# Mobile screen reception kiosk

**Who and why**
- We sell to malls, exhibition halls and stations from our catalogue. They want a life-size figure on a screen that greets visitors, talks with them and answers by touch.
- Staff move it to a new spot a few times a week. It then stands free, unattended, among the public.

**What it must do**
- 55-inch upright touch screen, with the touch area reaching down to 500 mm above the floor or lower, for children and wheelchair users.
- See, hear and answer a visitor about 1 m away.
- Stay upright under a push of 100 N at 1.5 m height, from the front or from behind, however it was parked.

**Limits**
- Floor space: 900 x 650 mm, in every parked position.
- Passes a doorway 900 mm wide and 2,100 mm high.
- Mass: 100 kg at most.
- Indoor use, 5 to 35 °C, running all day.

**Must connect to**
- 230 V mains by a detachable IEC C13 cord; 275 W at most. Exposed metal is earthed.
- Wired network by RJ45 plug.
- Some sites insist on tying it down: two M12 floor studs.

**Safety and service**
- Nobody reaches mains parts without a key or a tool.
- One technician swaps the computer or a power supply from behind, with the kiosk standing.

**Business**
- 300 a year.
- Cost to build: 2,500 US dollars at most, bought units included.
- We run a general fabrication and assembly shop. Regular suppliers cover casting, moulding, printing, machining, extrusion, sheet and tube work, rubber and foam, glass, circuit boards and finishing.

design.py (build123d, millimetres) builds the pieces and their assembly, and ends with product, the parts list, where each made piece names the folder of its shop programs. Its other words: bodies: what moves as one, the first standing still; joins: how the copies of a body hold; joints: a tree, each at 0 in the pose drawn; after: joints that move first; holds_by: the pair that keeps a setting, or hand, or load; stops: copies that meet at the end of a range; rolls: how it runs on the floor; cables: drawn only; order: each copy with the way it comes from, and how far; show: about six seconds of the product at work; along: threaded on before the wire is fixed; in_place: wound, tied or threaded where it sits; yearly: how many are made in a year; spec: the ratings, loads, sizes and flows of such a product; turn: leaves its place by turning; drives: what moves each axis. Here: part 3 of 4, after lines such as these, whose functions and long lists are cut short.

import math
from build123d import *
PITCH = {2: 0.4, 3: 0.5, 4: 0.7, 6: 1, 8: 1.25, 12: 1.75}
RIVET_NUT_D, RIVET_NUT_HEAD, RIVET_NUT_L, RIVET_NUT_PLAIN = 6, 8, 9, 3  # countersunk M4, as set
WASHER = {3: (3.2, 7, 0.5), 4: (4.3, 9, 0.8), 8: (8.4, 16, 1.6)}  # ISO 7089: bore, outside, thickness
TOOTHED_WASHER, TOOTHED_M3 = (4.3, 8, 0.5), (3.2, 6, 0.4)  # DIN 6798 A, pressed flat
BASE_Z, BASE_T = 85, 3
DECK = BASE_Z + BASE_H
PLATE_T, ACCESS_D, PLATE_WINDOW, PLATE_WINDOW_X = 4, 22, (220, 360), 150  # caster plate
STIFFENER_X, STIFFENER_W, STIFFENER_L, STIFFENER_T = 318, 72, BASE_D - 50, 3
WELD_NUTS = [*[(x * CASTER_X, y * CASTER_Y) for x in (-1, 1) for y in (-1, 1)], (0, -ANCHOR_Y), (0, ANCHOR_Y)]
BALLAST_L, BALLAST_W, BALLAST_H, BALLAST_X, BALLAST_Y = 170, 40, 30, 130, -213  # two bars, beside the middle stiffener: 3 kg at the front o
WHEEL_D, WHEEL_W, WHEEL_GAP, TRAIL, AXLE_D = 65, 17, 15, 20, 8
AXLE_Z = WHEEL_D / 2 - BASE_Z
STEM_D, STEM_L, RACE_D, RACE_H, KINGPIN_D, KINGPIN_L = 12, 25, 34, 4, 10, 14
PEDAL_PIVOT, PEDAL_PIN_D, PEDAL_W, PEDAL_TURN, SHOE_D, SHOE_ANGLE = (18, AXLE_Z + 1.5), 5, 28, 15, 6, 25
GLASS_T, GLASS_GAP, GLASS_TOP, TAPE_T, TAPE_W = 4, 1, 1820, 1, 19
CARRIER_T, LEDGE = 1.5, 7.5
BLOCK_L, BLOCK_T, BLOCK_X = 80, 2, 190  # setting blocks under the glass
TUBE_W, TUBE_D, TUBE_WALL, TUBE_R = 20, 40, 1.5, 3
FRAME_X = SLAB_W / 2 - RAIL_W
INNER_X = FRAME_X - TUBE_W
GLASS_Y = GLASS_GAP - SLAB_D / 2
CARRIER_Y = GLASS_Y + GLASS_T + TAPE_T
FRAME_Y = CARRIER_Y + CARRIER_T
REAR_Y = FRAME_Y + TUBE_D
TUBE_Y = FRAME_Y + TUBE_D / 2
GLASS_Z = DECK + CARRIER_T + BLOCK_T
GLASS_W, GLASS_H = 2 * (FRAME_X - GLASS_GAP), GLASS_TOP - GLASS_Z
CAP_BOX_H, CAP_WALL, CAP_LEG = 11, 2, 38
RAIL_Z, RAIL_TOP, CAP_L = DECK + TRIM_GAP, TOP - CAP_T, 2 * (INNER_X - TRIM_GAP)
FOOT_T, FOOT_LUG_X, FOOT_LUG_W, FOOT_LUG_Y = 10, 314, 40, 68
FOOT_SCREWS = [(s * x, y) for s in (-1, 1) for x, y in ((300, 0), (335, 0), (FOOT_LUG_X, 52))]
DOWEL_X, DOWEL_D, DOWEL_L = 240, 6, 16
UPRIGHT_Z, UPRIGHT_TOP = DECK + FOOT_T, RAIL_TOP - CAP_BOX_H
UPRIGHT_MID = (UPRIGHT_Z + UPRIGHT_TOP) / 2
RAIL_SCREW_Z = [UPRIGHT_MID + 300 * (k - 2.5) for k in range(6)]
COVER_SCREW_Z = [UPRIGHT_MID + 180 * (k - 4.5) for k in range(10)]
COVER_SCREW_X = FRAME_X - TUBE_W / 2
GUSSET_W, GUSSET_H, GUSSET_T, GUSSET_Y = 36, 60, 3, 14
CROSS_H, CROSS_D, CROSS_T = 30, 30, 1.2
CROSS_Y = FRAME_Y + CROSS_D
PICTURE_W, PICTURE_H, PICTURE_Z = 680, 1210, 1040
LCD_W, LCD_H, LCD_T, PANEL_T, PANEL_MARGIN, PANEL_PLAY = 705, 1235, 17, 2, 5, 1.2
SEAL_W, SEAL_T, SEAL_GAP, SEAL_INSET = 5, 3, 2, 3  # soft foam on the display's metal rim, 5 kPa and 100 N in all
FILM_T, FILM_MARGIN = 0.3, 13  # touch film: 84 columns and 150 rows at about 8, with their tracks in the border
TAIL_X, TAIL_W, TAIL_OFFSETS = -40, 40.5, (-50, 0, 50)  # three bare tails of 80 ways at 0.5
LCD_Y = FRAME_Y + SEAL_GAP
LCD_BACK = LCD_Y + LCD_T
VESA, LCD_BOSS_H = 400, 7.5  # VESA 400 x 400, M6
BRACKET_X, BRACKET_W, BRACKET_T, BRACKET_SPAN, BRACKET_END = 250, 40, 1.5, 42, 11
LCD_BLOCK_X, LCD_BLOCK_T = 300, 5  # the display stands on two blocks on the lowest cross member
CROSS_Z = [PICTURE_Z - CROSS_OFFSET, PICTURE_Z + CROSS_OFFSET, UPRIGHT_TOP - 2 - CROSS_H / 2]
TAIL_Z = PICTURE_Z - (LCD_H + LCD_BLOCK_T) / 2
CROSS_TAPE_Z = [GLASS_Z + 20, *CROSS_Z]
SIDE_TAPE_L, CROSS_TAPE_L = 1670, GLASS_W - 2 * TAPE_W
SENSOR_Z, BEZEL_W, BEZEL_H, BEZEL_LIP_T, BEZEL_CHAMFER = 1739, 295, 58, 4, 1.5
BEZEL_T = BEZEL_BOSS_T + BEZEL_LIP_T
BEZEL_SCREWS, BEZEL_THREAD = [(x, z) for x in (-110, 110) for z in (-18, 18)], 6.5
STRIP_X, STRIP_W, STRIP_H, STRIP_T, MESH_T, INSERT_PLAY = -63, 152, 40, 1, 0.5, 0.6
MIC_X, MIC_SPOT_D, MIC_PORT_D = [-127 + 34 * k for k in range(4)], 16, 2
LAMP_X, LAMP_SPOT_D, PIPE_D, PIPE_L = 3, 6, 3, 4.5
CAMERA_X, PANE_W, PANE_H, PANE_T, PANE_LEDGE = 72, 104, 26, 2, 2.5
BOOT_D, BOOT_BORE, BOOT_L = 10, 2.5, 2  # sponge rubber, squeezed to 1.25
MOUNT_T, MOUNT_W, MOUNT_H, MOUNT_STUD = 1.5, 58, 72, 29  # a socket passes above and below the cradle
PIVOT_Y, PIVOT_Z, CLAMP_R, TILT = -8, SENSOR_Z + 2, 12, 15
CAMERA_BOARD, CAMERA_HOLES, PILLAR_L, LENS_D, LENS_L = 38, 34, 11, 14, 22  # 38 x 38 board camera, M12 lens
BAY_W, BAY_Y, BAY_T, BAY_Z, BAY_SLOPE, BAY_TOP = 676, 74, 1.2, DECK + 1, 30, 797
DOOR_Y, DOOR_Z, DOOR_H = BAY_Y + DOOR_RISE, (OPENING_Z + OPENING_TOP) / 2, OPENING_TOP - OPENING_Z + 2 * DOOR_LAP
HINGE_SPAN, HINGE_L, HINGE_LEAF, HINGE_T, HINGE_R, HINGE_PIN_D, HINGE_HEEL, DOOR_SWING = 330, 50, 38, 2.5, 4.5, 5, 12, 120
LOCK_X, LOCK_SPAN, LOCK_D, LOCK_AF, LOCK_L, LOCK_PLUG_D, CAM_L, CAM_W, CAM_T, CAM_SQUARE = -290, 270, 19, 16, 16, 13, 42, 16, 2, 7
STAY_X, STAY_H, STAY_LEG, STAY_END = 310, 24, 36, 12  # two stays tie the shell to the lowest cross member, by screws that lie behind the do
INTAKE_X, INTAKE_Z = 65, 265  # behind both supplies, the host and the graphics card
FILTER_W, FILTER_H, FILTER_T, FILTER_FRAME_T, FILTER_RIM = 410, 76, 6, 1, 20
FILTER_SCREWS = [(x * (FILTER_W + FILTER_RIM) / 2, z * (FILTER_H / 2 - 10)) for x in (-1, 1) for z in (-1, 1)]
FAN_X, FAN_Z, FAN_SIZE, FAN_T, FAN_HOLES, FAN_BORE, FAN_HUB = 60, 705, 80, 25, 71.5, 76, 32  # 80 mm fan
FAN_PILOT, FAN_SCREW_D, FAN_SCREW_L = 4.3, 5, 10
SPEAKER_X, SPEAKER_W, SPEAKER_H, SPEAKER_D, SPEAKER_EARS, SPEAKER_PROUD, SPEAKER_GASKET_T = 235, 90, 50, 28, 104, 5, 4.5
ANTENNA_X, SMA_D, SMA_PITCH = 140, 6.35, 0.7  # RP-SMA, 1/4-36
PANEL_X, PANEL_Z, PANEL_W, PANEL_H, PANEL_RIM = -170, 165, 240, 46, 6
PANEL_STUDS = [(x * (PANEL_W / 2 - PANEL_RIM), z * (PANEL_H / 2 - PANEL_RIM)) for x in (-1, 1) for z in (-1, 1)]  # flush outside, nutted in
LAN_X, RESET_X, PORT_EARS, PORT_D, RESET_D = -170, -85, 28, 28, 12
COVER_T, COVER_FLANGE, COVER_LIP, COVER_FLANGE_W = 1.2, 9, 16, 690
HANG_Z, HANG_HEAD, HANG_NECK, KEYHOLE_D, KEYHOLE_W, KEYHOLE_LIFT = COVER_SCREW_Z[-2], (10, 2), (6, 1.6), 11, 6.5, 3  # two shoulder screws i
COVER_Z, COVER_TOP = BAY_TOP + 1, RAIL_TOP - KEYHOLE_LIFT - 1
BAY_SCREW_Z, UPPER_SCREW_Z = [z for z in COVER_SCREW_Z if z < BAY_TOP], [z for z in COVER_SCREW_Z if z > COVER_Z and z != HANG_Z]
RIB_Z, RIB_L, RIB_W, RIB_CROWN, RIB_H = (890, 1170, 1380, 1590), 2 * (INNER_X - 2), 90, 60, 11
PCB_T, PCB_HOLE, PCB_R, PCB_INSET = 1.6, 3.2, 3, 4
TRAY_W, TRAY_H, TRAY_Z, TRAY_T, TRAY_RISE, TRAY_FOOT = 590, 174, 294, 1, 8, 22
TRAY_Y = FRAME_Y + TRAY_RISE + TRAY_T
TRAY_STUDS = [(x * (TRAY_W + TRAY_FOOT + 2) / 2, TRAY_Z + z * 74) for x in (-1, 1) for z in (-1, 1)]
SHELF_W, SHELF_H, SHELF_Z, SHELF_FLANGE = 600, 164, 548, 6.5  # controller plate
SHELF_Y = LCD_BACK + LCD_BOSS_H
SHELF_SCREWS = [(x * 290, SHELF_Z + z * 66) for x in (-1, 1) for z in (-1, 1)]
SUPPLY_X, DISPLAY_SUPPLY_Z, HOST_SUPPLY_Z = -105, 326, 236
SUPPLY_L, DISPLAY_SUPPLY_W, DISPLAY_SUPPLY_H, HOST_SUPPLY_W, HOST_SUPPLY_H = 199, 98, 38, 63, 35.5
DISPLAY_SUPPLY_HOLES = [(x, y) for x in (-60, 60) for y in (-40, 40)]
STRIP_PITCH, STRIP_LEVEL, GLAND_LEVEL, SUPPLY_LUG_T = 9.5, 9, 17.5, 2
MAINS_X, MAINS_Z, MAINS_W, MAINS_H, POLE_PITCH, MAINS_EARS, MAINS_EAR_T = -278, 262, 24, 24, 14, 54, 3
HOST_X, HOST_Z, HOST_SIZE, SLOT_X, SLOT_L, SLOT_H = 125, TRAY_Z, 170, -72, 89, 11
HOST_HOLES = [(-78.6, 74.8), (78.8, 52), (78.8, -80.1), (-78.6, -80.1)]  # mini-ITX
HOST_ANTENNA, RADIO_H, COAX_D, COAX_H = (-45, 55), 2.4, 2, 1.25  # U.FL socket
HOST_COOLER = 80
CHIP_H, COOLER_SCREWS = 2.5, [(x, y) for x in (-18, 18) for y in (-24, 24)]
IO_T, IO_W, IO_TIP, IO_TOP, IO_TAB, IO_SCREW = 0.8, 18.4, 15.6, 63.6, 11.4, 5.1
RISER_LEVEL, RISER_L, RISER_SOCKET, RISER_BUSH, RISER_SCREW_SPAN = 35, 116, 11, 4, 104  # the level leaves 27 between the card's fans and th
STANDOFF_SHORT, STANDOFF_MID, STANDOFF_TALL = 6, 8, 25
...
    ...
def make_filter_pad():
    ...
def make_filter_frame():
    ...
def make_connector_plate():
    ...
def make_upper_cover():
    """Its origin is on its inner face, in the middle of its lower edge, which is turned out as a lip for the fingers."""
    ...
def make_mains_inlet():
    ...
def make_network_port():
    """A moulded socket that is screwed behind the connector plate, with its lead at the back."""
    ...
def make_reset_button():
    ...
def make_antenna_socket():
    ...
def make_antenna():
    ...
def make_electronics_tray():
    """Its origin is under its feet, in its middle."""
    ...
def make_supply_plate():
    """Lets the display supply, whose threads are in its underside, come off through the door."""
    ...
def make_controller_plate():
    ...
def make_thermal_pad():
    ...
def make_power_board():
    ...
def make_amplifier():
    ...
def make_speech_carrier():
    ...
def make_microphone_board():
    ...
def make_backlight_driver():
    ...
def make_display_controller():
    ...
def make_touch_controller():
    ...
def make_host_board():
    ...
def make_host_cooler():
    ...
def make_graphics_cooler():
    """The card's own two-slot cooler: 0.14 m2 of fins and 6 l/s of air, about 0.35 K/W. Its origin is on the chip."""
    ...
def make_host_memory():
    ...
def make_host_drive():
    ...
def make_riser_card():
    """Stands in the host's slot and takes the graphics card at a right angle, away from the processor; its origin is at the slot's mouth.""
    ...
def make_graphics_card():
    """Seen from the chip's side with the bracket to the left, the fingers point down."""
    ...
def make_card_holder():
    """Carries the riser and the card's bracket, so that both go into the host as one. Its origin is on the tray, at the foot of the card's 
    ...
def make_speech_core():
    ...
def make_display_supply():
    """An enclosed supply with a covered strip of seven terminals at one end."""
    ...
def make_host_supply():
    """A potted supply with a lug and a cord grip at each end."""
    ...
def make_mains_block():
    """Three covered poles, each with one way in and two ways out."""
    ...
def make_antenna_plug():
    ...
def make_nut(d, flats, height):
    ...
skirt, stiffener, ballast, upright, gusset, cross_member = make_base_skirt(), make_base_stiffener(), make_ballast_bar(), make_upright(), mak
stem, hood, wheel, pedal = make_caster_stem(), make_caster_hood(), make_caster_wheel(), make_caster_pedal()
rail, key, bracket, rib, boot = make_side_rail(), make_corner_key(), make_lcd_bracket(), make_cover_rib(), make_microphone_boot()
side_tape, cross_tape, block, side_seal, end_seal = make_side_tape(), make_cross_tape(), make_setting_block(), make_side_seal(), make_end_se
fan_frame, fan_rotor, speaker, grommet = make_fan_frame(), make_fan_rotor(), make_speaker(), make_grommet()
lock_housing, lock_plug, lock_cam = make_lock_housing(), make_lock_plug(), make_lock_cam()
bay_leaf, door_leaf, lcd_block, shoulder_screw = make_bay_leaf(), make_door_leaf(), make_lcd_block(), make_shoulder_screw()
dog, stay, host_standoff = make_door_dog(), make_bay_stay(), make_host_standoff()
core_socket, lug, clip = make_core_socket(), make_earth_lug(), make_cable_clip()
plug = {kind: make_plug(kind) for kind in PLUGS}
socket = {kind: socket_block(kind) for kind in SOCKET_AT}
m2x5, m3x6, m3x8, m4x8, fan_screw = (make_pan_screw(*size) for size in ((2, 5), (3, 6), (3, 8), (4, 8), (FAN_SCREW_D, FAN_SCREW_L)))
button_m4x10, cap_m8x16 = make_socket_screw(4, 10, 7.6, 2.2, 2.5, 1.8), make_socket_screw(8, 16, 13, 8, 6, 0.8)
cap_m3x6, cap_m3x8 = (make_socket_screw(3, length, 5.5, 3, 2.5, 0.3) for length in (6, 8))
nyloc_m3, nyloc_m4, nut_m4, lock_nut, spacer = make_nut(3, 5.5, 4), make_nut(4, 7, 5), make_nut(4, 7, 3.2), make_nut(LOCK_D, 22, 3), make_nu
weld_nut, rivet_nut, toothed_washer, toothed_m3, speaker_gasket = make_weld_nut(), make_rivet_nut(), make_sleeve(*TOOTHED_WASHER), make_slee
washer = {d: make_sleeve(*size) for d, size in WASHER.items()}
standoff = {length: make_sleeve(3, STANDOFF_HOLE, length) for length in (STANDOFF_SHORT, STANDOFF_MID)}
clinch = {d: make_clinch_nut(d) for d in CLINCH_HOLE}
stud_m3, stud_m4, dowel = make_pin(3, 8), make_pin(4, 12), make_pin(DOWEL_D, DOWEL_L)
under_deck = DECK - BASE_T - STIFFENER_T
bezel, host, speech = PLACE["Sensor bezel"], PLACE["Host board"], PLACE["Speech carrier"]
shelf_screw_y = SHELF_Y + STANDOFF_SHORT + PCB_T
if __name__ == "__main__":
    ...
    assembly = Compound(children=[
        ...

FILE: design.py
        *[Pos(x, y, BASE_Z + PLATE_T) * weld_nut for x, y in WELD_NUTS],  # Weld nut
        *[Pos(s * BALLAST_X, BALLAST_Y, BASE_Z + PLATE_T + BALLAST_H / 2) * ballast for s in SIDES],  # Ballast bar
        *[Pos(x, 0, BASE_Z + PLATE_T) * Rot(0, 0, turn) * stiffener for x, turn in ((-STIFFENER_X, 180), (0, 0), (STIFFENER_X, 0))],  # Base stiffener
        *[Pos(0, 0, BASE_Z) * Rot(0, 0, turn) * skirt for turn in (0, 180)],  # Base skirt
        Pos(0, 0, DECK - BASE_T) * make_base_top(),  # Base top-1
        *[place * stem for place in CASTERS],  # Caster stem
        *[place * hood for place in CASTERS],  # Caster hood
        *[place * Pos(-TRAIL, 0, AXLE_Z) * wheel for place in CASTERS],  # Caster wheel
        *[place * Pos(PEDAL_PIVOT[0], 0, PEDAL_PIVOT[1]) * pedal for place in CASTERS],  # Caster pedal
        *[Pos(x, y, under_deck - WASHER[8][2]) * washer[8] for x, y in FOOT_SCREWS],  # Foot washer
        *[Pos(x, y, under_deck - WASHER[8][2]) * Rot(180, 0, 0) * cap_m8x16 for x, y in FOOT_SCREWS],  # Foot screw

        Pos(0, 0, DECK) * make_foot_bar(),  # Foot bar-1
        *[Pos(s * DOWEL_X, TUBE_Y, DECK + FOOT_T) * Rot(180, 0, 0) * dowel for s in SIDES],  # Dowel
        *[Pos(s * COVER_SCREW_X, TUBE_Y, UPRIGHT_MID) * Rot(0, 90 - 90 * s, 0) * upright for s in SIDES],  # Upright
        *[place * gusset for place in (front(-INNER_X, GUSSET_Y + GUSSET_T, UPRIGHT_Z), rear(INNER_X, GUSSET_Y, UPRIGHT_Z))],  # Gusset
        *[Pos(0, FRAME_Y, z) * cross_member for z in CROSS_Z],  # Cross member
        *[front(s * BRACKET_X, CROSS_Y - CROSS_T, z) * clinch[4] for z in CROSS_Z for s in SIDES],  # Cross member nut
        *[front(s * STAY_X, CROSS_Y - CROSS_T, CROSS_Z[0]) * clinch[4] for s in SIDES],  # Stay nut
        Pos(0, CARRIER_Y, PICTURE_Z) * make_glass_carrier(),  # Glass carrier-1
        *[rear(s * COVER_SCREW_X, REAR_Y, z) * rivet_nut for s in SIDES for z in COVER_SCREW_Z],  # Rivet nut
        *[Rot(0, 0, 90 - 90 * s) * Pos(FRAME_X, 0, RAIL_Z) * rail for s in SIDES],  # Side rail
        *[Pos(s * (FRAME_X - TUBE_WALL), 0, z) * Rot(0, -90 * s, 0) * toothed_m3 for s in SIDES for z in RAIL_SCREW_Z],  # Rail washer
        *[Pos(s * (FRAME_X - TUBE_WALL - TOOTHED_M3[2]), 0, z) * Rot(0, -90 * s, 0) * cap_m3x8 for s in SIDES for z in RAIL_SCREW_Z],  # Rail screw
        Pos(0, 0, RAIL_TOP) * make_top_cap(),  # Top cap-1
        *[Rot(0, 0, 90 - 90 * s) * Pos(FRAME_X, 0, RAIL_TOP) * key for s in SIDES],  # Corner key
        *[rear(s * BRACKET_X, CROSS_Y + CAP_WALL, CROSS_Z[2]) * toothed_washer for s in SIDES],  # Cap washer
        *[rear(s * BRACKET_X, CROSS_Y + CAP_WALL + TOOTHED_WASHER[2], CROSS_Z[2]) * m4x8 for s in SIDES],  # Cap screw

        *[front(s * (FRAME_X - GLASS_GAP - TAPE_W / 2), CARRIER_Y, GLASS_Z + GLASS_H / 2) * side_tape for s in SIDES],  # Side tape
        *[front(0, CARRIER_Y, z) * cross_tape for z in CROSS_TAPE_Z],  # Cross tape
        *[Pos(s * BLOCK_X, CARRIER_Y - CARRIER_T - GLASS_T / 2, DECK + CARRIER_T) * block for s in SIDES],  # Setting block
        front(0, GLASS_Y + GLASS_T, GLASS_Z) * make_front_glass(),  # Front glass-1
        rear(0, GLASS_Y + GLASS_T, PICTURE_Z) * make_touch_film(),  # Touch film-1
        rear(TAIL_X, CARRIER_Y, TAIL_Z) * make_tail_seal(),  # Tail seal-1
        *[rear(s * (LCD_W / 2 - SEAL_INSET), FRAME_Y, PICTURE_Z) * side_seal for s in SIDES],  # Side seal
        *[rear(0, FRAME_Y, PICTURE_Z + s * (LCD_H / 2 - SEAL_INSET)) * end_seal for s in SIDES],  # End seal
        *[Pos(s * LCD_BLOCK_X, LCD_Y + LCD_T / 2, CROSS_Z[0] + CROSS_H / 2) * lcd_block for s in SIDES],  # LCD block
        PLACE["LCD chassis"] * make_lcd_chassis(),  # LCD chassis-1
        rear(0, LCD_Y, PICTURE_Z) * make_lcd_panel(),  # LCD panel-1
        *[place * bracket for place in BRACKETS],  # LCD bracket
        *[place * Pos(0, 0, BRACKET_T) * m4x8 for place in BRACKETS],  # Bracket screw
        *[rear(x, LCD_BACK + BRACKET_T, PICTURE_Z + z) * m4x8 for x, z in LCD_SCREWS],  # LCD screw

        bezel * make_sensor_bezel(),  # Sensor bezel-1
        bezel * Pos(STRIP_X, 0, BEZEL_T - STRIP_T - MESH_T) * make_acoustic_mesh(),  # Acoustic mesh-1
        bezel * Pos(STRIP_X, 0, BEZEL_T - STRIP_T) * make_microphone_strip(),  # Microphone strip-1
        bezel * Pos(CAMERA_X, 0, BEZEL_T - PANE_T) * make_camera_pane(),  # Camera pane-1
        bezel * Pos(LAMP_X, 0, BEZEL_T - STRIP_T) * make_light_pipe(),  # Light pipe-1
        front(0, GLASS_Y, SENSOR_Z) * make_bezel_gasket(),  # Bezel gasket-1
        *[rear(x, FRAME_Y, SENSOR_Z + z) * toothed_m3 for x, z in BEZEL_SCREWS],  # Bezel washer
        *[rear(x, FRAME_Y + TOOTHED_M3[2], SENSOR_Z + z) * m3x6 for x, z in BEZEL_SCREWS],  # Bezel screw
        *[front(x, MIC_FLOOR_Y + (GROMMET_LIP + BOOT_L) / 2, SENSOR_Z) * boot for x in MIC_X],  # Microphone boot
        *[place * grommet for place in MIC_SCREWS],  # Microphone grommet
        PLACE["Microphone board"] * make_microphone_board(),  # Microphone board-1
        *[place * Pos(0, 0, GROMMET_H) * washer[3] for place in MIC_SCREWS],  # Microphone washer
        *[place * Pos(0, 0, GROMMET_H + WASHER[3][2]) * m3x8 for place in MIC_SCREWS],  # Microphone screw
        *[rear(x, CARRIER_Y, z) * stud_m3 for x, z in MOUNT_STUDS],  # Camera stud
        Pos(CAMERA_X, PIVOT_Y, PIVOT_Z) * make_camera_bracket(),  # Camera bracket-1
        *[rear(x, FRAME_Y + MOUNT_T, z) * nyloc_m3 for x, z in MOUNT_STUDS],  # Camera nut
        Pos(CAMERA_X, PIVOT_Y, PIVOT_Z) * make_camera_cradle(),  # Camera cradle-1
        *[place * Pos(0, 0, CRADLE_W / 2 - MOUNT_T) * Rot(180, 0, 0) * clinch[3] for place in TILT_SCREWS],  # Cradle nut
        *[place * Pos(0, 0, MOUNT_W / 2) * cap_m3x6 for place in TILT_SCREWS],  # Tilt screw
        PLACE["Camera"] * make_camera(),  # Camera-1
        *[PLACE["Camera"] * Pos(x * CAMERA_HOLES / 2, y * CAMERA_HOLES / 2, PCB_T + PILLAR_L + MOUNT_T) * m2x5 for x in SIDES for y in SIDES],  # Camera screw
        *[rear(x, CARRIER_Y, z) * standoff[STANDOFF_MID] for x, z in SPEECH_STANDOFFS],  # Speech standoff
        speech * make_speech_carrier(),  # Speech carrier-1
        *[speech * Pos(x, y, PCB_T) * m3x6 for x, y in corner_holes("Speech carrier")],  # Speech screw
        *[speech * Pos(x, y, PCB_T) * core_socket for x, y in CORE_SOCKETS],  # Core socket
        *[speech * Pos(x, y, PCB_T) * spacer for x, y in CORE_SPACERS],  # Core spacer
        *[speech * Pos(x, y) * Rot(180, 0, 0) * m3x6 for x, y in CORE_SPACERS],  # Spacer screw
        PLACE["Speech core"] * make_speech_core(),  # Speech core-1
        *[speech * Pos(x, y, 2 * PCB_T + CORE_RISE) * m3x6 for x, y in CORE_SPACERS],  # Core screw

        *[rear(x, CARRIER_Y, z) * stud_m4 for x, z in TRAY_STUDS],  # Tray stud
        Pos(0, FRAME_Y, TRAY_Z) * make_electronics_tray(),  # Electronics tray-1
        *[rear(x, FRAME_Y + TRAY_T, z) * washer[4] for x, z in TRAY_STUDS],  # Tray washer
        *[rear(x, FRAME_Y + TRAY_T + WASHER[4][2], z) * nyloc_m4 for x, z in TRAY_STUDS],  # Tray nut
        PLACE["Display supply"] * make_display_supply(),  # Display supply-1
        rear(SUPPLY_X, TRAY_Y, DISPLAY_SUPPLY_Z) * make_supply_plate(),  # Supply plate-1
        *[front(x, TRAY_Y, z) * m3x6 for x, z in DISPLAY_SUPPLY_SCREWS],  # Display supply screw
        *[rear(x, TRAY_Y + TRAY_T, z) * m3x6 for x, z in SUPPLY_PLATE_SCREWS],  # Supply plate screw
        *[front(x, TRAY_Y - TRAY_T, z) * clinch[3] for x, z in TRAY_NUTS],  # Tray clinch nut
        PLACE["Host supply"] * make_host_supply(),  # Host supply-1
        *[rear(x, TRAY_Y + SUPPLY_LUG_T, z) * m3x6 for x, z in HOST_SUPPLY_SCREWS],  # Host supply screw
        PLACE["Mains block"] * make_mains_block(),  # Mains block-1
        *[rear(x, TRAY_Y + MAINS_EAR_T, z) * m3x8 for x, z in MAINS_SCREWS],  # Mains block screw
        *[rear(x, TRAY_Y, z) * host_standoff for x, z in HOST_STANDOFFS],  # Host standoff
        host * make_host_board(),  # Host board-1
        host * Pos(0, 0, PCB_T + 4) * make_host_cooler(),  # Host cooler-1
        host * Pos(0, -65, PCB_T + 2) * make_host_memory(),  # Host memory-1
        host * Pos(-54, -4.5, PCB_T + 1.5) * make_host_drive(),  # Host drive-1
        *[host * Pos(x, y, PCB_T) * m3x6 for x, y in HOST_HOLES],  # Host screw
        host * Pos(*HOST_ANTENNA, PCB_T + RADIO_H) * make_antenna_plug(),  # Antenna plug-1
        host * Pos(SLOT_X, 0, PCB_T + SLOT_H) * make_riser_card(),  # Riser card-1
        Pos(FINGERS_X, TRAY_Y, HOST_Z) * make_card_holder(),  # Card holder-1
        *[rear(x, TRAY_Y + TRAY_T, z) * m3x6 for x, z in HOLDER_SCREWS],  # Holder screw
        *[place * m3x6 for place in RISER_SCREWS],  # Riser screw
        CARD_TAB * Pos(0, 0, -TRAY_T) * Rot(180, 0, 0) * clinch[3],  # Holder nut-1
        PLACE["Graphics card"] * make_graphics_card(),  # Graphics card-1
        PLACE["Graphics card"] * Pos(0, 0, PCB_T + CHIP_H) * make_graphics_cooler(),  # Graphics cooler-1
        *[PLACE["Graphics card"] * Pos(x, y) * Rot(180, 0, 0) * m2x5 for x, y in COOLER_SCREWS],  # Cooler screw
        CARD_TAB * Pos(0, 0, IO_T) * m3x6,  # Card screw-1

        Pos(0, SHELF_Y, SHELF_Z) * make_controller_plate(),  # Controller plate-1
        *[rear(x, SHELF_Y + TRAY_T, z) * m4x8 for x, z in SHELF_SCREWS],  # Plate screw
        *[rear(x, SHELF_Y, z) * standoff[STANDOFF_SHORT] for x, z in SHELF_STANDOFFS],  # Board standoff
        PLACE["Power board"] * make_power_board(),  # Power board-1
        PLACE["Backlight driver"] * make_backlight_driver(),  # Backlight driver-1
        PLACE["Amplifier"] * Pos(0, 0, TRAY_T - STANDOFF_SHORT) * make_thermal_pad(),  # Thermal pad-1
        PLACE["Amplifier"] * make_amplifier(),  # Amplifier-1
        PLACE["Display controller"] * make_display_controller(),  # Display controller-1
        PLACE["Touch controller"] * make_touch_controller(),  # Touch controller-1
        *[rear(x, shelf_screw_y, z) * m3x6 for x, z in SHELF_STANDOFFS],  # Board screw
        *[place * socket["XH2"] for _, place in SOCKET_AT["XH2"]],  # XH2 socket
        *[place * socket["XH4"] for _, place in SOCKET_AT["XH4"]],  # XH4 socket
        *[place * socket["XH6"] for _, place in SOCKET_AT["XH6"]],  # XH6 socket
        *[place * plug["XH2"] for _, place in PLUG_AT["XH2"]],  # XH2 plug
        *[place * plug["XH4"] for _, place in PLUG_AT["XH4"]],  # XH4 plug
        *[place * plug["XH6"] for _, place in PLUG_AT["XH6"]],  # XH6 plug
        *[place * plug["USB"] for _, place in PLUG_AT["USB"]],  # USB plug
        *[place * plug["HDMI"] for _, place in PLUG_AT["HDMI"]],  # HDMI plug
        *[place * plug["LAN"] for _, place in PLUG_AT["LAN"]],  # LAN plug
        *[place * plug["Power"] for _, place in PLUG_AT["Power"]],  # Power plug
        *[place * plug["Ribbon"] for _, place in PLUG_AT["Ribbon"]],  # Ribbon plug
        *[place * plug["Mains"] for _, place in PLUG_AT["Mains"]],  # Mains plug
        *[Location(Plane((s * INNER_X, LOOM_Y, z), x_dir=(0, 1, 0), z_dir=(-s, 0, 0))) * clip for s in SIDES for z in CLIP_Z],  # Cable clip
        *[Pos(x, TOP_LOOM_Y, CROSS_Z[1] + CROSS_H / 2) * Rot(0, 0, 90) * clip for x in TOP_CLIP_X],  # Top clip
        *[place * stud_m4 for _, place, *_ in EARTH.values()],  # Earth stud
        *[place * lug for place in LUGS.values()],  # Earth lug
        *[place * toothed_washer for place in EARTH_STACKS],  # Earth washer
        *[place * Pos(0, 0, TOOTHED_WASHER[2]) * nut_m4 for place in EARTH_STACKS],  # Earth nut

        Pos(0, BAY_Y, DECK) * make_bay_shell(),  # Bay shell-1
        *[rear(s * COVER_SCREW_X, REAR_Y + BAY_T, z) * button_m4x10 for s in SIDES for z in BAY_SCREW_Z],  # Bay screw
        *[place * stay for place in STAYS],  # Bay stay
        *[place * Pos(0, 0, BAY_T) * m4x8 for place in STAYS],  # Stay screw
        *[place * fan_frame for place in FANS],  # Fan frame
        *[place * fan_rotor for place in FANS],  # Fan rotor
        *[rear(x, BAY_Y, z) * fan_screw for x, z in FAN_SCREWS],  # Fan screw
        *[front(x, BAY_Y, z) * standoff[STANDOFF_MID] for x, z in SPEAKER_SCREWS],  # Speaker standoff
        *[front(s * SPEAKER_X, BAY_IN, FAN_Z) * speaker_gasket for s in SIDES],  # Speaker gasket
        *[front(x, BAY_Y - STANDOFF_MID, z) * grommet for x, z in SPEAKER_SCREWS],  # Speaker grommet
        *[place * speaker for place in SPEAKERS],  # Speaker
        *[front(x, BAY_Y - STANDOFF_MID - GROMMET_H, z) * washer[3] for x, z in SPEAKER_SCREWS],  # Speaker washer
        *[front(x, BAY_Y - STANDOFF_MID - GROMMET_H - WASHER[3][2], z) * m3x8 for x, z in SPEAKER_SCREWS],  # Speaker screw
        rear(ANTENNA_X, BAY_IN, FAN_Z) * make_antenna_socket(),  # Antenna socket-1
        rear(ANTENNA_X, BAY_Y, FAN_Z) * make_nut(SMA_D, 8, 2),  # Antenna nut-1
        rear(ANTENNA_X, BAY_IN + 4, FAN_Z) * make_antenna(),  # Antenna-1
        front(PANEL_X, PANEL_Y, PANEL_Z) * make_connector_plate(),  # Connector plate-1
        *[front(PANEL_X + x, PANEL_Y, PANEL_Z + z) * stud_m3 for x, z in PANEL_STUDS],  # Connector stud
        *[front(PANEL_X + x, BAY_IN, PANEL_Z + z) * nyloc_m3 for x, z in PANEL_STUDS],  # Connector nut
        PLACE["Mains inlet"] * make_mains_inlet(),  # Mains inlet-1
        rear(LAN_X, BAY_Y, PANEL_Z) * make_network_port(),  # Network port-1
        *[rear(x, PANEL_Y, z) * m3x8 for x, z in PORT_SCREWS],  # Port screw
        rear(RESET_X, PANEL_Y, PANEL_Z) * make_reset_button(),  # Reset button-1
        front(RESET_X, BAY_Y, PANEL_Z) * make_nut(RESET_D, 14, 2),  # Reset nut-1
        Pos(0, REAR_Y, COVER_Z) * make_upper_cover(),  # Upper cover-1
        *[Pos(0, REAR_Y, z) * rib for z in RIB_Z],  # Cover rib
        *[rear(s * COVER_SCREW_X, REAR_Y + COVER_T, z) * button_m4x10 for s in SIDES for z in UPPER_SCREW_Z],  # Cover screw

        *[rear(s * COVER_SCREW_X, REAR_Y, HANG_Z) * shoulder_screw for s in SIDES],  # Shoulder screw
        Pos(0, DOOR_Y, DOOR_Z) * make_rear_door(),  # Rear door-1
        *[place * dog for place in DOGS],  # Door dog
        *[place * bay_leaf for place in HINGES],  # Bay leaf
        *[place * door_leaf for place in HINGES],  # Door leaf
        *[place * Pos(0, 0, -BAY_T) * Rot(180, 0, 0) * clinch[4] for place in BAY_LEAF_SCREWS],  # Bay leaf nut
        *[place * Pos(0, 0, HINGE_T) * button_m4x10 for place in BAY_LEAF_SCREWS],  # Bay leaf screw
        *[place * Pos(0, 0, -BAY_T) * Rot(180, 0, 0) * clinch[4] for place in DOOR_LEAF_SCREWS],  # Door leaf nut
        *[place * Pos(0, 0, HINGE_T) * button_m4x10 for place in DOOR_LEAF_SCREWS],  # Door leaf screw
        front(0, DOOR_Y - BAY_T, DOOR_Z) * make_door_seal(),  # Door seal-1
        *[front(INTAKE_X + x, DOOR_Y, INTAKE_Z + z) * standoff[STANDOFF_SHORT] for x, z in FILTER_SCREWS],  # Filter standoff
        front(INTAKE_X, DOOR_Y - BAY_T, INTAKE_Z) * make_filter_pad(),  # Filter pad-1
        front(INTAKE_X, DOOR_Y - STANDOFF_SHORT, INTAKE_Z) * make_filter_frame(),  # Filter frame-1
        *[front(INTAKE_X + x, DOOR_Y - STANDOFF_SHORT - FILTER_FRAME_T, INTAKE_Z + z) * m3x6 for x, z in FILTER_SCREWS],  # Filter screw
        *[place * lock_housing for place in LOCKS],  # Lock housing
        *[place * lock_plug for place in LOCKS],  # Lock plug
        *[place * Pos(0, 0, -BAY_T) * Rot(180, 0, 0) * lock_nut for place in LOCKS],  # Lock nut
        *[place * lock_cam for place in LOCKS],  # Lock cam
        *[place * Pos(0, 0, -LOCK_L - 0.1 - CAM_T) * Rot(180, 0, 0) * m4x8 for place in LOCKS],  # Cam screw
    ])


# ---------------------------------------------------------------- cables
def end(place, x=0, y=0, z=0, way=(0, 0, 1), body="frame"):
    """Where a cable leaves a piece, and which way."""
    point = (place * Pos(x, y, z)).position
    return body, point, (place * Pos(x + way[0], y + way[1], z + way[2])).position - point


def plug_end(unit, name, x=0, y=0, body="frame"):
    kind, mouth = SOCKETS[unit][name]
    return end(PLACE[unit] * mouth, x, y, PLUGS[kind][5], body=body)


def lug_end(stud, way, body="frame"):
    return end(LUGS[stud, way], LUG_L, 0, LUG_BARREL / 2 + 0.1, (1, 0, 0), body)


def terminal(k):
    """The display supply's strip, from the bottom: L, N, earth, 0 V, 12 V, 0 V, 24 V."""
    return end(PLACE["Display supply"], SUPPLY_L / 2, (k - 3) * STRIP_PITCH, STRIP_LEVEL, (1, 0, 0))


def gland(side, offset, rise=0):
    return end(PLACE["Host supply"], side * SUPPLY_L / 2, offset, GLAND_LEVEL + rise, (side, 0, 0))


def pole(k, side, level):
    """The mains block, from the bottom: L, N, earth."""
    return end(PLACE["Mains block"], side * MAINS_W / 2, (k - 1) * POLE_PITCH, level, (side, 0, 0))


def to(**where):
    return where


def lead(d, colour, start, *moves_and_stop):
    """A cable in straight runs with round bends: each move names the coordinates that change, and the last run squares up to the far end."""
    *moves, stop = moves_and_stop
    corners = [start[1]]
    for move in moves:
        corners.append(Vector(*(move.get(axis, value) for axis, value in zip("xyz", corners[-1]))))
    square = stop[1] + stop[2] * (corners[-1] - stop[1]).dot(stop[2])
    corners = [*(corners[:-1] if (square - corners[-1]).length < 3 * d else corners), square, stop[1]]
    ways = [(b - a).normalized() for a, b in zip(corners, corners[1:])]
    runs = [(b - a).length for a, b in zip(corners, corners[1:])]
    bends = [0, *(math.tan(math.radians(a.get_angle(b)) / 2) for a, b in zip(ways, ways[1:])), 0]
    points = [(start[0], start[1], ways[0])]
    for k in range(1, len(corners) - 1):
        radius = min(4 * d, *(0.98 * runs[j] / (bends[j] + bends[j + 1]) for j in (k - 1, k)))
        points += [("frame", corners[k] - ways[k - 1] * radius * bends[k], ways[k - 1]), ("frame", corners[k] + ways[k] * radius * bends[k], ways[k])]
    points.append((stop[0], stop[1], ways[-1]))
    return {"d": d, "finish": f"{colour} plastic", "through": [[body, [round(v, 2) for v in point], [round(v, 3) for v in way]] for body, point, way in points]}


# Mains, 110 to 230 V, 2.5 A at most: inlet (two-pole switch, 4 A fuse, filter) -> mains block -> both supplies, in 1 mm2 cores. The switch cuts everything, fans too.
# Earth, on studs whose seats are masked: inlet -> its own stud on the tray -> mains block and supplies; -> frame -> base; -> bay -> connector plate; -> door; -> upper cover.
# Side rails, top cap and sensor bezel are earthed to the frame by their screws, on toothed washers: threads and seats are cut after anodising, or masked from the paint.
# 12 V 16 A (host supply): host board and, through the riser, the graphics card, 11.3 A in two 1 mm2 cores each way.
# 24 V 3.7 A (display supply): backlight driver -> LED strings, 3.3 A; the display controller switches and dims it.
# 12 V 3.7 A (display supply): power board -> a fuse each for speech carrier, two fans, amplifier and display controller (-> LCD by LVDS), 2.9 A at most.
# Each lead from the display supply is two cores on two ways of its plug; those, and all leads of several cores but the mains', the host supply's and the fans', are drawn as one
# 5 V and 3.3 V (speech carrier): speech core; microphone board. 5 V (host's USB): camera, touch controller (<- the film's three tails), a free socket for service.
# Sound: host -> amplifier -> two speakers, with a reference back to the speech carrier, whose core sends the voice to the host by USB.
# The ties that bundle the leads in the bay, and the detachable mains cord, are left off
WAY, XH_WAY = 2.1, 1.25  # half the pitch of the Mini-Fit plug, and of the XH plug
CORES = (("red", -1), ("black", 1))  # red lies on pin 1, the fused 12 V of the power board's outlets
CROSSING = (to(z=CROSSING_Z[0]), to(y=CROSSING_Y, z=CROSSING_Z[1]))
CABLES = [
    lead(2.4, "brown", plug_end("Mains inlet", "out", -10), to(y=4), to(z=196), to(x=-304), pole(0, 1, 12.5)),
    lead(2.4, "blue", plug_end("Mains inlet", "out", 0), to(y=4), to(z=190), to(x=-312), pole(1, 1, 12.5)),
    lead(2.4, "green", plug_end("Mains inlet", "out", 10), to(y=4), to(z=184), to(x=-320), to(z=300), lug_end("inlet", "inlet")),
    lead(2.4, "brown", pole(0, -1, STRIP_LEVEL), to(x=-228), terminal(0)),
    lead(2.4, "blue", pole(1, -1, STRIP_LEVEL), to(x=-238), terminal(1)),
    lead(2.4, "green", pole(2, -1, STRIP_LEVEL), to(x=-248), terminal(2)),
    lead(2.4, "brown", pole(0, -1, GLAND_LEVEL), to(x=-252), gland(1, -3)),
    lead(2.4, "blue", pole(1, -1, GLAND_LEVEL), to(x=-244), gland(1, 0)),
    lead(2.4, "green", pole(2, -1, GLAND_LEVEL), to(x=-236), gland(1, 3)),
    lead(2.4, "green", lug_end("tray", "block"), to(z=304), to(x=-304, y=4), pole(2, 1, 12.5)),
    lead(2.4, "green", lug_end("tray", "frame"), to(x=-300), lug_end("frame", "tray")),
    lead(2.4, "green", lug_end("frame", "base"), to(z=280), to(y=13), to(x=-312), to(y=38), to(z=220), to(x=-280), lug_end("base", "frame")),
    lead(2.4, "green", lug_end("bay", "bond"), to(x=24), to(y=20), to(z=270), to(x=18, y=0, z=290), lug_end("bond", "bay")),
    lead(2.4, "green", lug_end("plate", "bay"), to(z=190), to(x=-170, y=62), to(x=-70), to(x=-42, y=70, z=182), lug_end("bay", "plate")),
    lead(2.4, "green", lug_end("bond", "cover"), to(z=365), to(y=64), to(z=620), to(x=0), to(z=645), to(y=16, z=690), to(z=740), to(x=-170), to(z=775), lug_end("cover", "bond")),  # with a loop to lift the cover off by
    lead(2.4, "green", lug_end("hinge", "door"), to(z=335), to(y=45), to(z=470), lug_end("door", "hinge", "door")),  # about 300 long; the open door takes 210
    *[lead(2.4, colour, gland(-1, across * WAY, along * WAY), to(x=16 - along * WAY), to(y=54 + along * WAY), plug_end("Host board", "power", -along * WAY, across * WAY))
      for colour, across in CORES for along in SIDES],
    lead(2.6, "black", terminal(3), to(x=-229), to(y=34), to(z=440), to(x=-247.5), to(z=465, y=40), plug_end("Power board", "in", 2.5)),
    lead(2.6, "yellow", terminal(4), to(x=-225), to(y=34), to(z=444), to(x=-242.5), to(z=465, y=40), plug_end("Power board", "in", -2.5)),
    lead(2.6, "black", terminal(5), to(x=-221), to(y=40), to(z=420), to(x=-268), to(z=540), to(x=-259.5, z=555), plug_end("Backlight driver", "power", 2.5)),
    lead(2.6, "red", terminal(6), to(x=-217), to(y=40), to(z=424), to(x=-264), to(z=540), to(x=-254.5, z=555), plug_end("Backlight driver", "power", -2.5)),
    lead(3.5, "black", plug_end("Backlight driver", "leds"), to(y=39), plug_end("LCD chassis", "leds")),
    lead(2.5, "grey", plug_end("Display controller", "enable"), to(y=58), plug_end("Backlight driver", "enable")),
    lead(3.5, "red", plug_end("Power board", "speech"), to(y=46), to(x=-285), to(x=-322, y=LOOM_Y), to(x=-LOOM_X[0]), *CROSSING, to(z=1763), to(x=-325), plug_end("Speech carrier", "power")),
    *[lead(1.4, colour, plug_end("Power board", "left fan", s * XH_WAY), to(y=48 + s), to(z=545 + s), to(x=-135 - s), to(z=640 - s), end(FANS[0], -25 - s, -FAN_SIZE / 2, FAN_T - 5 - s, (0, -1, 0)))
      for colour, s in CORES],
    *[lead(1.4, colour, plug_end("Power board", "right fan", s * XH_WAY), to(y=52 + s), to(z=539 + s), to(x=-s), to(z=640 + s), end(FANS[1], -25 - s, -FAN_SIZE / 2, FAN_T - 5 - s, (0, -1, 0)))
      for colour, s in CORES],
    lead(3.5, "red", plug_end("Power board", "amplifier"), to(y=40), to(z=534), to(x=-100), plug_end("Amplifier", "power")),
    lead(3.5, "red", plug_end("Power board", "display"), to(y=40), to(x=35), plug_end("Display controller", "power")),
    lead(2.5, "black", plug_end("Host board", "fan"), to(y=43), end(PLACE["Host board"], -15, HOST_COOLER / 2, PCB_T + 26, (0, 1, 0))),
    lead(5, "black", plug_end("Graphics card", "video"), to(z=450), plug_end("Display controller", "video")),
    lead(4, "blue", plug_end("Display controller", "panel"), to(y=46), to(z=640), to(y=8, z=690), to(z=760), plug_end("LCD chassis", "panel")),
    *[lead(FILM_T, "orange", end(rear(TAIL_X, GLASS_Y + GLASS_T, PICTURE_Z), x, -PICTURE_H / 2 - FILM_MARGIN, FILM_T / 2, (0, -1, 0)), to(z=TAIL_Z), to(y=24), to(z=445),
           end(PLACE["Touch controller"], x, -BOARDS["Touch controller"][3] / 2, PCB_T + ZIF[2] / 2, (0, -1, 0))) for x in TAIL_OFFSETS],
    lead(4, "grey", plug_end("Host board", "touch"), to(z=425), to(y=50), to(z=462), to(x=60), plug_end("Touch controller", "usb")),
    lead(4, "grey", plug_end("Host board", "speech"), to(z=436), to(x=275), to(x=312, y=LOOM_Y), to(x=LOOM_X[1]), *CROSSING, to(z=TOP_LOOM_Z),
         to(x=320), to(x=280, y=TOP_LOOM_Y), to(x=-165), to(x=-195, y=CROSSING_Y), to(x=-220), plug_end("Speech carrier", "usb")),
    lead(3.5, "black", plug_end("Host board", "camera"), to(z=428), to(x=275), to(x=312, y=LOOM_Y), to(x=LOOM_X[0]), *CROSSING, to(z=1702), to(x=300), to(x=200, y=4), plug_end("Camera", "usb", body="camera")),
    lead(3.5, "grey", plug_end("Microphone board", "out"), to(y=14), plug_end("Speech carrier", "microphones")),
    lead(3.5, "black", plug_end("Host board", "audio"), to(y=57), to(z=450), to(x=-45), plug_end("Amplifier", "line")),
    lead(3, "red", plug_end("Amplifier", "left"), to(y=40), to(z=652), end(SPEAKERS[0], 0, -SPEAKER_H / 2, 10, (0, -1, 0))),
    lead(3, "red", plug_end("Amplifier", "right"), to(y=40), to(z=652), end(SPEAKERS[1], 0, -SPEAKER_H / 2, 10, (0, -1, 0))),
    lead(3.5, "black", plug_end("Amplifier", "reference"), to(y=44), to(z=635), to(x=-280), to(x=-320, y=LOOM_Y), to(x=-LOOM_X[1]), *CROSSING, to(z=1709), plug_end("Speech carrier", "reference")),
    lead(5, "blue", end(rear(LAN_X, BAY_Y, PANEL_Z), 0, 0, -PORT_D, (0, 0, -1)), to(y=24), to(x=-60), to(x=0, y=42), to(x=32), to(z=420), plug_end("Host board", "lan")),
    lead(2.5, "grey", end(rear(RESET_X, PANEL_Y, PANEL_Z), 0, 0, -18, (0, 0, -1)), to(y=42), to(z=150), to(x=65), plug_end("Host board", "reset")),
    lead(1.8, "black", end(PLACE["Host board"] * Pos(*HOST_ANTENNA), 0, 3 * COAX_D, PCB_T + RADIO_H + 1.5 * COAX_H, (0, 1, 0)), to(z=366), to(y=52), to(z=644), to(x=ANTENNA_X), end(rear(ANTENNA_X, BAY_IN, FAN_Z), 0, 0, -9, (0, 0, -1))),
]


# ---------------------------------------------------------------- product
def each(name, count, first=1):
    return [f"{name}-{k}" for k in range(first, first + (count if isinstance(count, int) else len(count)))]


def put(copies, way=None, travel=30):
    return {"put": [copies] if isinstance(copies, str) else copies, **({"from": way, "travel": travel} if way else {})}


def group(name, *steps):
    return {"group": name, "steps": list(steps)}


def made(name, material, finish):
    return {name: {"folder": name.lower().replace(" ", "_"), "material": material, "finish": finish}}


def bought(name, finish, material, grams, threads=()):
    return {"bought": name, "finish": finish, "material": material, "grams": grams, **({"threads": list(threads)} if threads else {})}


def thread(d, x, y, z0, z1, male=False, pitch=None):
    return {"male": male, "d": d, "pitch": pitch or PITCH[d], "from": [x, y, z0], "to": [x, y, z1]}


def earth_set(name):
    """The lugs, washer and nut of one earth stud."""
    k = list(EARTH).index(name) + 1
    way = list(end(EARTH[name][1])[2])
    return [*[put(f"Earth lug-{n}", way, 15) for n, (stud, _) in enumerate(LUGS, 1) if stud == name], put(f"Earth washer-{k}", way, 15), put(f"Earth nut-{k}", way, 15)]


def earth_stud(name):
    return f"Earth stud-{list(EARTH).index(name) + 1}"


def sockets_on(unit):
    return [f"{kind} socket-{k}" for kind, places in SOCKET_AT.items() for k, (owner, _) in enumerate(places, 1) if owner == unit]


def with_sockets(unit, *more):
    return group(unit.lower(), put(f"{unit}-1"), put(sockets_on(unit), BACK, 10), *more)


def seat(kind, unit, place):
    """The copy that a plug goes into."""
    return f"{kind} socket-{[p for _, p in SOCKET_AT[kind]].index(place) + 1}" if unit in OWN_BOARDS else f"{unit}-1"


def plug_step(copy, way, depth):
    """A plug at a board's edge comes from the rear, and then goes up or down into its socket."""
    return {"put": [copy], "path": [[0, 0, way[2] * (depth + 6)], [0, 60, 0]]} if way[2] else put(copy, way, depth + 1)


def plug_in(*units, ports=None):
    """The plugs on these units, but for the bay's leads; or those on the ports named."""
    ports = ports or [(unit, name) for unit in units for name in SOCKETS[unit] if (unit, name) not in BAY_PORTS]
    return [plug_step(f"{kind} plug-{k}", [round(v) for v in end(place)[2]], PLUGS[kind][2])
            for kind in PLUGS for k, (port, (_, place)) in enumerate(zip(PORTS[kind], PLUG_AT[kind]), 1) if port in ports]


BAY_PORTS = [(unit, name) for unit, names in {"Host board": ("lan", "reset"), "Power board": ("left fan", "right fan"), "Amplifier": ("left", "right")}.items() for name in names]
UP, DOWN, BACK, FORE, RIGHT, LEFT = [0, 0, 1], [0, 0, -1], [0, 1, 0], [0, -1, 0], [1, 0, 0], [-1, 0, 0]
BLACK, SILVER, ALUMINIUM, ZINC, GREEN = "#050505 paint", "#a9abae paint", "aluminium", "zinc steel", "#1d6b35 plastic"
STEEL, SHEET, GALVANISED = "mild steel S235", "steel DC01", "galvanised steel DX51D"
CASTER = "twin-wheel swivel castor 65 mm, 50 kg, M12 x 25 stem, with total brake"
DISPLAY = "55 inch LCD display module 1080 x 1920 with LED backlight, 24 V 75 W"
HOST = "mini-ITX host computer 12 V 65 W with cooler, 16 GB memory and 512 GB drive"
LOCK = "quarter-turn cam lock 19 x 16 with key"
FAN = "axial fan 80 x 25 with brushless motor, 12 V 1.6 W"
CARD = "low-profile graphics card 8 GB, PCI Express x16, 12 V 70 W, with its two-slot cooler and two fans"
HINGE = "screw-on corner hinge 50 long, riveted pin, opens 120 degrees to its stop"

product = {
    "name": "Avatar reception kiosk",
    "yearly": 300,
    "pieces": {
        **made("Caster plate", STEEL, SILVER), **made("Base stiffener", STEEL, SILVER), **made("Base skirt", SHEET, SILVER), **made("Base top", STEEL, SILVER), **made("Ballast bar", STEEL, SILVER),
        **made("Foot bar", STEEL, BLACK), **made("Upright", STEEL, BLACK), **made("Gusset", STEEL, BLACK), **made("Cross member", SHEET, BLACK), **made("Glass carrier", SHEET, BLACK),
        **made("Side rail", "aluminium 6063-T6", ALUMINIUM), **made("Top cap", "aluminium 6063-T6", ALUMINIUM), **made("Corner key", "ABS", "#c9cbce paint"),
        **made("Setting block", "rubber EPDM", "black rubber"), **made("Side seal", "foam", "black foam"), **made("End seal", "foam", "black foam"), **made("LCD bracket", SHEET, ZINC),
        **made("LCD block", "rubber EPDM", "black rubber"), **made("Card holder", GALVANISED, ZINC),
        **made("Sensor bezel", "aluminium 6061-T6", ALUMINIUM), **made("Microphone strip", "aluminium 5052-H32", ALUMINIUM), **made("Acoustic mesh", "fabric", "black fabric"),
        **made("Camera pane", "acrylic", "#000000 clear"), **made("Bezel gasket", "foam", "black foam"), **made("Microphone boot", "foam", "black foam"),
        **made("Camera bracket", SHEET, BLACK), **made("Camera cradle", SHEET, BLACK),
        **made("Electronics tray", GALVANISED, ZINC), **made("Controller plate", GALVANISED, ZINC), **made("Supply plate", GALVANISED, ZINC),
        **made("Speech carrier", "FR4", GREEN), **made("Microphone board", "FR4", GREEN), **made("Amplifier", "FR4", GREEN), **made("Power board", "FR4", GREEN),
        **made("Bay shell", SHEET, BLACK), **made("Rear door", SHEET, BLACK), **made("Connector plate", SHEET, ZINC), **made("Filter frame", GALVANISED, ZINC), **made("Filter pad", "foam", "grey foam"),
        **made("Bay stay", SHEET, BLACK), **made("Door dog", SHEET, BLACK),
        **made("Speaker gasket", "foam", "grey foam"), **made("Upper cover", "aluminium 5052-H32", BLACK), **made("Cover rib", "aluminium 5052-H32", BLACK),

        # Caster stems, foot screws, host standoffs and cam screws go in with thread locker
        "Caster stem": bought(CASTER, "blackened steel", "steel", 75, [thread(STEM_D, 0, 0, 0, STEM_L, male=True)]),
        "Caster hood": bought(CASTER, "black plastic", "PA6", 70), "Caster wheel": bought(CASTER, "#1c1c1c plastic", "PA6", 130), "Caster pedal": bought(CASTER, "black plastic", "PA6", 10),
        "Weld nut": bought("DIN 929 weld nut M12", SILVER, "mild steel S235", 15, [thread(STEM_D, 0, 0, 0, 10)]),
        "Rivet nut": bought("countersunk blind rivet nut M4", ZINC, "steel", 1, [thread(4, 0, 0, -RIVET_NUT_PLAIN, -RIVET_NUT_L)]),
        "Front glass": bought("toughened glass pane 4 mm, cut to size, edges ground", "#000000 clear", "glass", 12400),
        "Touch film": bought("projected capacitive touch film 55 inch, ten points, 234 lines on three 80-way tails", "#000000 clear", "PET", 360),
        "Side tape": bought("structural acrylic foam tape 19 x 1, 1670 long", "#050505 plastic", "acrylic foam", 23),
        "Cross tape": bought(f"structural acrylic foam tape 19 x 1, {CROSS_TAPE_L:g} long", "#050505 plastic", "acrylic foam", 10),
        "Tail seal": bought("neutral silicone sealant", "black rubber", "silicone", 3),
        "Door seal": bought("self-adhesive open-cell foam tape 8 x 10", "grey foam", "foam", 5),
        "Thermal pad": bought("soft thermal gap pad 25 x 25 x 5.5, 5 W/mK", "grey rubber", "silicone", 10),
        "LCD chassis": bought(DISPLAY, ZINC, "steel", 11000, [*[thread(4, x, z, 0, -10) for x, z in LCD_SCREWS], *[thread(4, x, z - PICTURE_Z, LCD_BOSS_H, LCD_BOSS_H - 10) for x, z in SHELF_SCREWS]]),
        "LCD panel": bought(DISPLAY, "#0a14a0 plastic", "glass", 3000),
        "Light pipe": bought("light pipe 3 x 4.5", "clear", "PC", 0.1),
        "Camera": bought("USB board camera 38 x 38, 5 megapixels, M12 lens, 5 V 1 W", "black plastic", "FR4", 22,
                         [thread(2, x * CAMERA_HOLES / 2, y * CAMERA_HOLES / 2, PCB_T + PILLAR_L, PCB_T) for x in SIDES for y in SIDES]),
        "Speech core": bought("speech recognition core module for four microphones, USB audio, 5 V 2 W", "#1b3f8f plastic", "FR4", 22),
        "Core socket": bought("pin socket 1 x 10, 2.54 pitch", "black plastic", "PBT", 1),
        "Core spacer": bought("hexagon spacer M3 x 11, tapped through", "brass", "brass", 1.5, [thread(3, 0, 0, 0, CORE_RISE)]),
        "Display supply": bought("enclosed power supply 115 or 230 V in, 24 V 3.7 A and 12 V 3.7 A out, 133 W, with terminal cover", ALUMINIUM, "aluminium", 700, [thread(3, x, y, 0, 6) for x, y in DISPLAY_SUPPLY_HOLES]),
        "Host supply": bought("potted power supply 115 or 230 V in, 12 V 16 A out, 192 W", ALUMINIUM, "aluminium", 850),
        "Mains block": bought("covered terminal block, three poles, 450 V 24 A", "grey plastic", "PA6 V0", 35),
        "Mains inlet": bought("IEC C14 snap-in inlet 250 V 6 A with two-pole switch, 4 A fuse and filter", "black plastic", "PA6 V0", 55),
        "Host board": bought(HOST, GREEN, "FR4", 330), "Host cooler": bought(HOST, "black paint", "aluminium", 190),
        "Host memory": bought(HOST, "#1b3f8f plastic", "FR4", 9), "Host drive": bought(HOST, "black plastic", "FR4", 8),
        "Host standoff": bought("hexagon spacer M3 x 25, male and female, 6 across flats", "brass", "brass", 6,
                                [thread(3, 0, 0, 0, -STANDOFF_STUD, male=True), thread(3, 0, 0, STANDOFF_TALL, STANDOFF_TALL - STANDOFF_THREAD)]),
        "Riser card": bought("PCI Express x16 right-angle riser with two M3 bushes", "black plastic", "FR4", 25,
                             [{"male": False, "d": 3, "pitch": PITCH[3], "from": [PCB_T / 2 + RISER_BUSH, y, z], "to": [-PCB_T / 2, y, z]} for y, z in RISER_BUSHES]),
        "Graphics card": bought(CARD, "#1b3f8f plastic", "FR4", 110), "Graphics cooler": bought(CARD, "black paint", "aluminium", 230, [thread(2, x, y, -CHIP_H, CHIP_H) for x, y in COOLER_SCREWS]),
        "Backlight driver": bought("LED backlight driver board 24 V 80 W", "#c9b98a plastic", "FR4", 85),
        "Display controller": bought("LCD controller board, HDMI to LVDS, 12 V 8 W", "#1b3f8f plastic", "FR4", 90),
        "Touch controller": bought("capacitive touch controller board with three 80-way ZIF sockets, USB, 5 V 1 W", GREEN, "FR4", 40),
        "Fan frame": bought(FAN, "black plastic", "PBT", 55), "Fan rotor": bought(FAN, "black plastic", "PBT", 25),
        "Fan screw": bought("self-tapping fan screw 5 x 10", BLACK, "steel", 1.6, [thread(FAN_SCREW_D, 0, 0, 0, -FAN_SCREW_L, True, -1.6)]),
        "Shoulder screw": bought("shoulder screw M4 x 8, shoulder 6 x 1.6, head 10", BLACK, "steel", 2, [thread(4, 0, 0, 0, -8, male=True)]),
        "Bay leaf": bought(HINGE, BLACK, "steel", 55), "Door leaf": bought(HINGE, BLACK, "steel", 40),
        "Antenna plug": bought("U.FL plug", "brass", "brass", 0.1),
        "Speaker": bought("boxed loudspeaker 8 ohm 10 W", "black plastic", "ABS", 130),
        "Microphone grommet": bought("isolating grommet M3 with sleeve", "black rubber", "rubber", 0.3), "Speaker grommet": bought("isolating grommet M3 with sleeve", "black rubber", "rubber", 0.3),
        "Antenna socket": bought("RP-SMA bulkhead socket with pigtail", "brass", "brass", 4, [thread(SMA_D, 0, 0, 0, 11, True, SMA_PITCH)]),
        "Antenna nut": bought("nut 1/4-36", "brass", "brass", 0.5, [thread(SMA_D, 0, 0, 0, 2, pitch=SMA_PITCH)]),
        "Antenna": bought("wireless whip antenna 2.4 and 5 GHz, RP-SMA", "black plastic", "ABS", 9, [thread(SMA_D, 0, 0, 0, 7, pitch=SMA_PITCH)]),
        "Network port": bought("panel-mount RJ45 socket with lead", "black plastic", "PVC", 18, [thread(3, s * PORT_EARS / 2, 0, 0, -7) for s in SIDES]),
        "Reset button": bought("push button 12 mm, momentary, 24 V 1 A", "stainless steel", "stainless steel", 7, [thread(RESET_D, 0, 0, 0, -12, True, 0.75)]),
        "Reset nut": bought("panel nut M12 x 0.75", "stainless steel", "brass", 1, [thread(RESET_D, 0, 0, 0, 2, pitch=0.75)]),
        "Lock housing": bought(LOCK, "chrome", "zinc", 18, [thread(LOCK_D, 0, 0, 0, -LOCK_L, True, 1)]),
        "Lock plug": bought(LOCK, "chrome", "zinc", 14, [thread(4, 0, 0, -LOCK_L - CAM_T, 9 - LOCK_L - CAM_T)]),
        "Lock nut": bought("lock nut M19 x 1", ZINC, "steel", 3, [thread(LOCK_D, 0, 0, 0, 3, pitch=1)]),
        "Lock cam": bought("cranked cam 42 mm with lead-in, for a cam lock", ZINC, "steel", 14),
        **{name: bought("DIN 6798 toothed lock washer M4", ZINC, "steel", 0.13) for name in ("Earth washer", "Cap washer")},
        **{name: bought("DIN 6798 toothed lock washer M3", ZINC, "steel", 0.06) for name in ("Rail washer", "Bezel washer")},
        "Earth lug": bought("crimp ring terminal M4, 1.5 mm2", "yellow plastic", "copper", 1),
        **{name: bought("self-adhesive cable clip", "white plastic", "PA6", 1) for name in ("Cable clip", "Top clip")},
        **{f"{kind} socket": bought(f"JST XH header, {kind[2]} ways, 3 A", "white plastic", "PA6", 0.5) for kind in SOCKET_AT},
        **{f"{kind} plug": bought(f"JST XH plug, {kind[2]} ways, 3 A", "white plastic", "PA6", 0.5) for kind in SOCKET_AT},
        "USB plug": bought("USB A plug", "black plastic", "PVC", 5), "HDMI plug": bought("HDMI A plug", "black plastic", "PVC", 8), "LAN plug": bought("RJ45 plug", "blue plastic", "PC", 3),
        "Power plug": bought("Mini-Fit plug, 4 ways, 9 A a way", "white plastic", "PA6", 3), "Ribbon plug": bought("ribbon plug, 30 ways", "black plastic", "PBT", 3),
        "Mains plug": bought("insulated quick-connect plug, 3 ways, 250 V 10 A", "white plastic", "PA6 V0", 5),

        **{name: {"bought": size} for size, names in {
            "ISO7045 M2x5": ["Camera screw", "Cooler screw"],
            "ISO7045 M3x6": ["Bezel screw", "Speech screw", "Spacer screw", "Core screw", "Display supply screw", "Host supply screw", "Host screw", "Card screw", "Riser screw", "Holder screw", "Board screw", "Filter screw", "Supply plate screw"],
            "ISO7045 M3x8": ["Microphone screw", "Mains block screw", "Speaker screw", "Port screw"],
            "ISO7045 M4x8": ["Cap screw", "Bracket screw", "LCD screw", "Plate screw", "Stay screw", "Cam screw"],
            "ISO4762 M3x6": ["Tilt screw"], "ISO4762 M3x8": ["Rail screw"], "ISO4762 M8x16": ["Foot screw"], "ISO2338 6x16": ["Dowel"],
            "ISO10511 M3": ["Camera nut", "Connector nut"], "ISO10511 M4": ["Tray nut"], "ISO4032 M4": ["Earth nut"],
            "ISO7089 M3": ["Microphone washer", "Speaker washer"], "ISO7089 M4": ["Tray washer"], "ISO7089 M8": ["Foot washer"],
            "CLINCH M3": ["Cradle nut", "Tray clinch nut", "Holder nut"], "CLINCH M4": ["Cross member nut", "Stay nut", "Bay leaf nut", "Door leaf nut"],
            "STANDOFF M3x6": ["Board standoff"], "STUD M3x8": ["Connector stud"]}.items() for name in names},
        **{name: {"bought": size, "finish": BLACK} for name, size in {
            "Bay screw": "ISO7380 M4x10", "Cover screw": "ISO7380 M4x10", "Bay leaf screw": "ISO7380 M4x10", "Door leaf screw": "ISO7380 M4x10", "Camera stud": "STUD M3x8", "Tray stud": "STUD M4x12", "Earth stud": "STUD M4x12",
            "Filter standoff": "STANDOFF M3x6", "Speech standoff": "STANDOFF M3x8", "Speaker standoff": "STANDOFF M3x8"}.items()},
    },
    "bodies": {
        "frame": ["Caster plate-1"],
        **{f"{name} {k}": [f"Caster {piece}-{k}"] for k in range(1, 5) for name, piece in (("caster", "hood"), ("wheel", "wheel"), ("pedal", "pedal"))},
        "camera": ["Camera cradle-1", "Camera-1", *each("Camera screw", 4), *each("Cradle nut", 4), *each("Tilt screw", 4),
                   *[f"XH4 plug-{k}" for k, (unit, _) in enumerate(PLUG_AT["XH4"], 1) if unit == "Camera"]],
        "door": ["Rear door-1", *each("Door dog", DOGS), *each("Door leaf", 2), *each("Door leaf nut", 4), *each("Door leaf screw", 4), "Door seal-1", "Filter pad-1", "Filter frame-1", *each("Filter standoff", 4), *each("Filter screw", 4), *each("Lock housing", 2), *each("Lock nut", 2),
                 earth_stud("door"), *[step["put"][0] for step in earth_set("door")]],
        **{f"lock {k}": [f"Lock plug-{k}", f"Lock cam-{k}", f"Cam screw-{k}"] for k in (1, 2)},
        **{f"fan {k}": [f"Fan rotor-{k}"] for k in (1, 2)},
    },

    "joins": [
        # MIG and TIG seams, ground flush outside; stitches on the ballast bars; plug welds through the carrier; spot welds on the ribs, stays and dogs
        *[[copy, "Caster plate-1", "weld"] for copy in each("Weld nut", WELD_NUTS) + each("Base stiffener", 3) + each("Base skirt", 2) + each("Ballast bar", 2)],
        *[[copy, "Base top-1", "weld"] for copy in each("Base skirt", 2) + each("Base stiffener", 3)], ["Base skirt-1", "Base skirt-2", "weld"],
        *[[copy, "Foot bar-1", "weld"] for copy in each("Upright", 2) + each("Gusset", 2)], *[[f"Gusset-{k}", f"Upright-{k}", "weld"] for k in (1, 2)],
        *[[copy, tube, "weld"] for copy in [*each("Cross member", 3), "Glass carrier-1"] for tube in each("Upright", 2)],
        *[[copy, "Upper cover-1", "weld"] for copy in each("Cover rib", RIB_Z)],
        *[[copy, "Bay shell-1", "weld"] for copy in each("Bay stay", STAYS)], *[[copy, "Rear door-1", "weld"] for copy in each("Door dog", DOGS)],
        *[[copy, f"Cross member-{k // 2 + 1}", "press"] for k, copy in enumerate(each("Cross member nut", 6))],
        *[[copy, sheet, "press"] for sheet, copies in {
            "Glass carrier-1": each("Tray stud", 4) + each("Camera stud", 2) + each("Speech standoff", 4),
            "Electronics tray-1": each("Tray clinch nut", TRAY_NUTS), "Card holder-1": ["Holder nut-1"], "Controller plate-1": each("Board standoff", SHELF_STANDOFFS),
            "Bay shell-1": each("Speaker standoff", 4) + each("Bay leaf nut", 4), "Rear door-1": each("Filter standoff", 4) + each("Door leaf nut", 4), "Camera cradle-1": each("Cradle nut", 4),
            "Cross member-1": each("Stay nut", STAYS), "Connector plate-1": each("Connector stud", PANEL_STUDS),
            "Foot bar-1": each("Dowel", 2), "Host board-1": ["Antenna plug-1"], "Riser card-1": ["Host board-1", "Graphics card-1"], "Speech core-1": each("Core socket", 2)}.items() for copy in copies],
        *[[earth_stud(name), sheet, "press"] for name, (sheet, *_) in EARTH.items()],
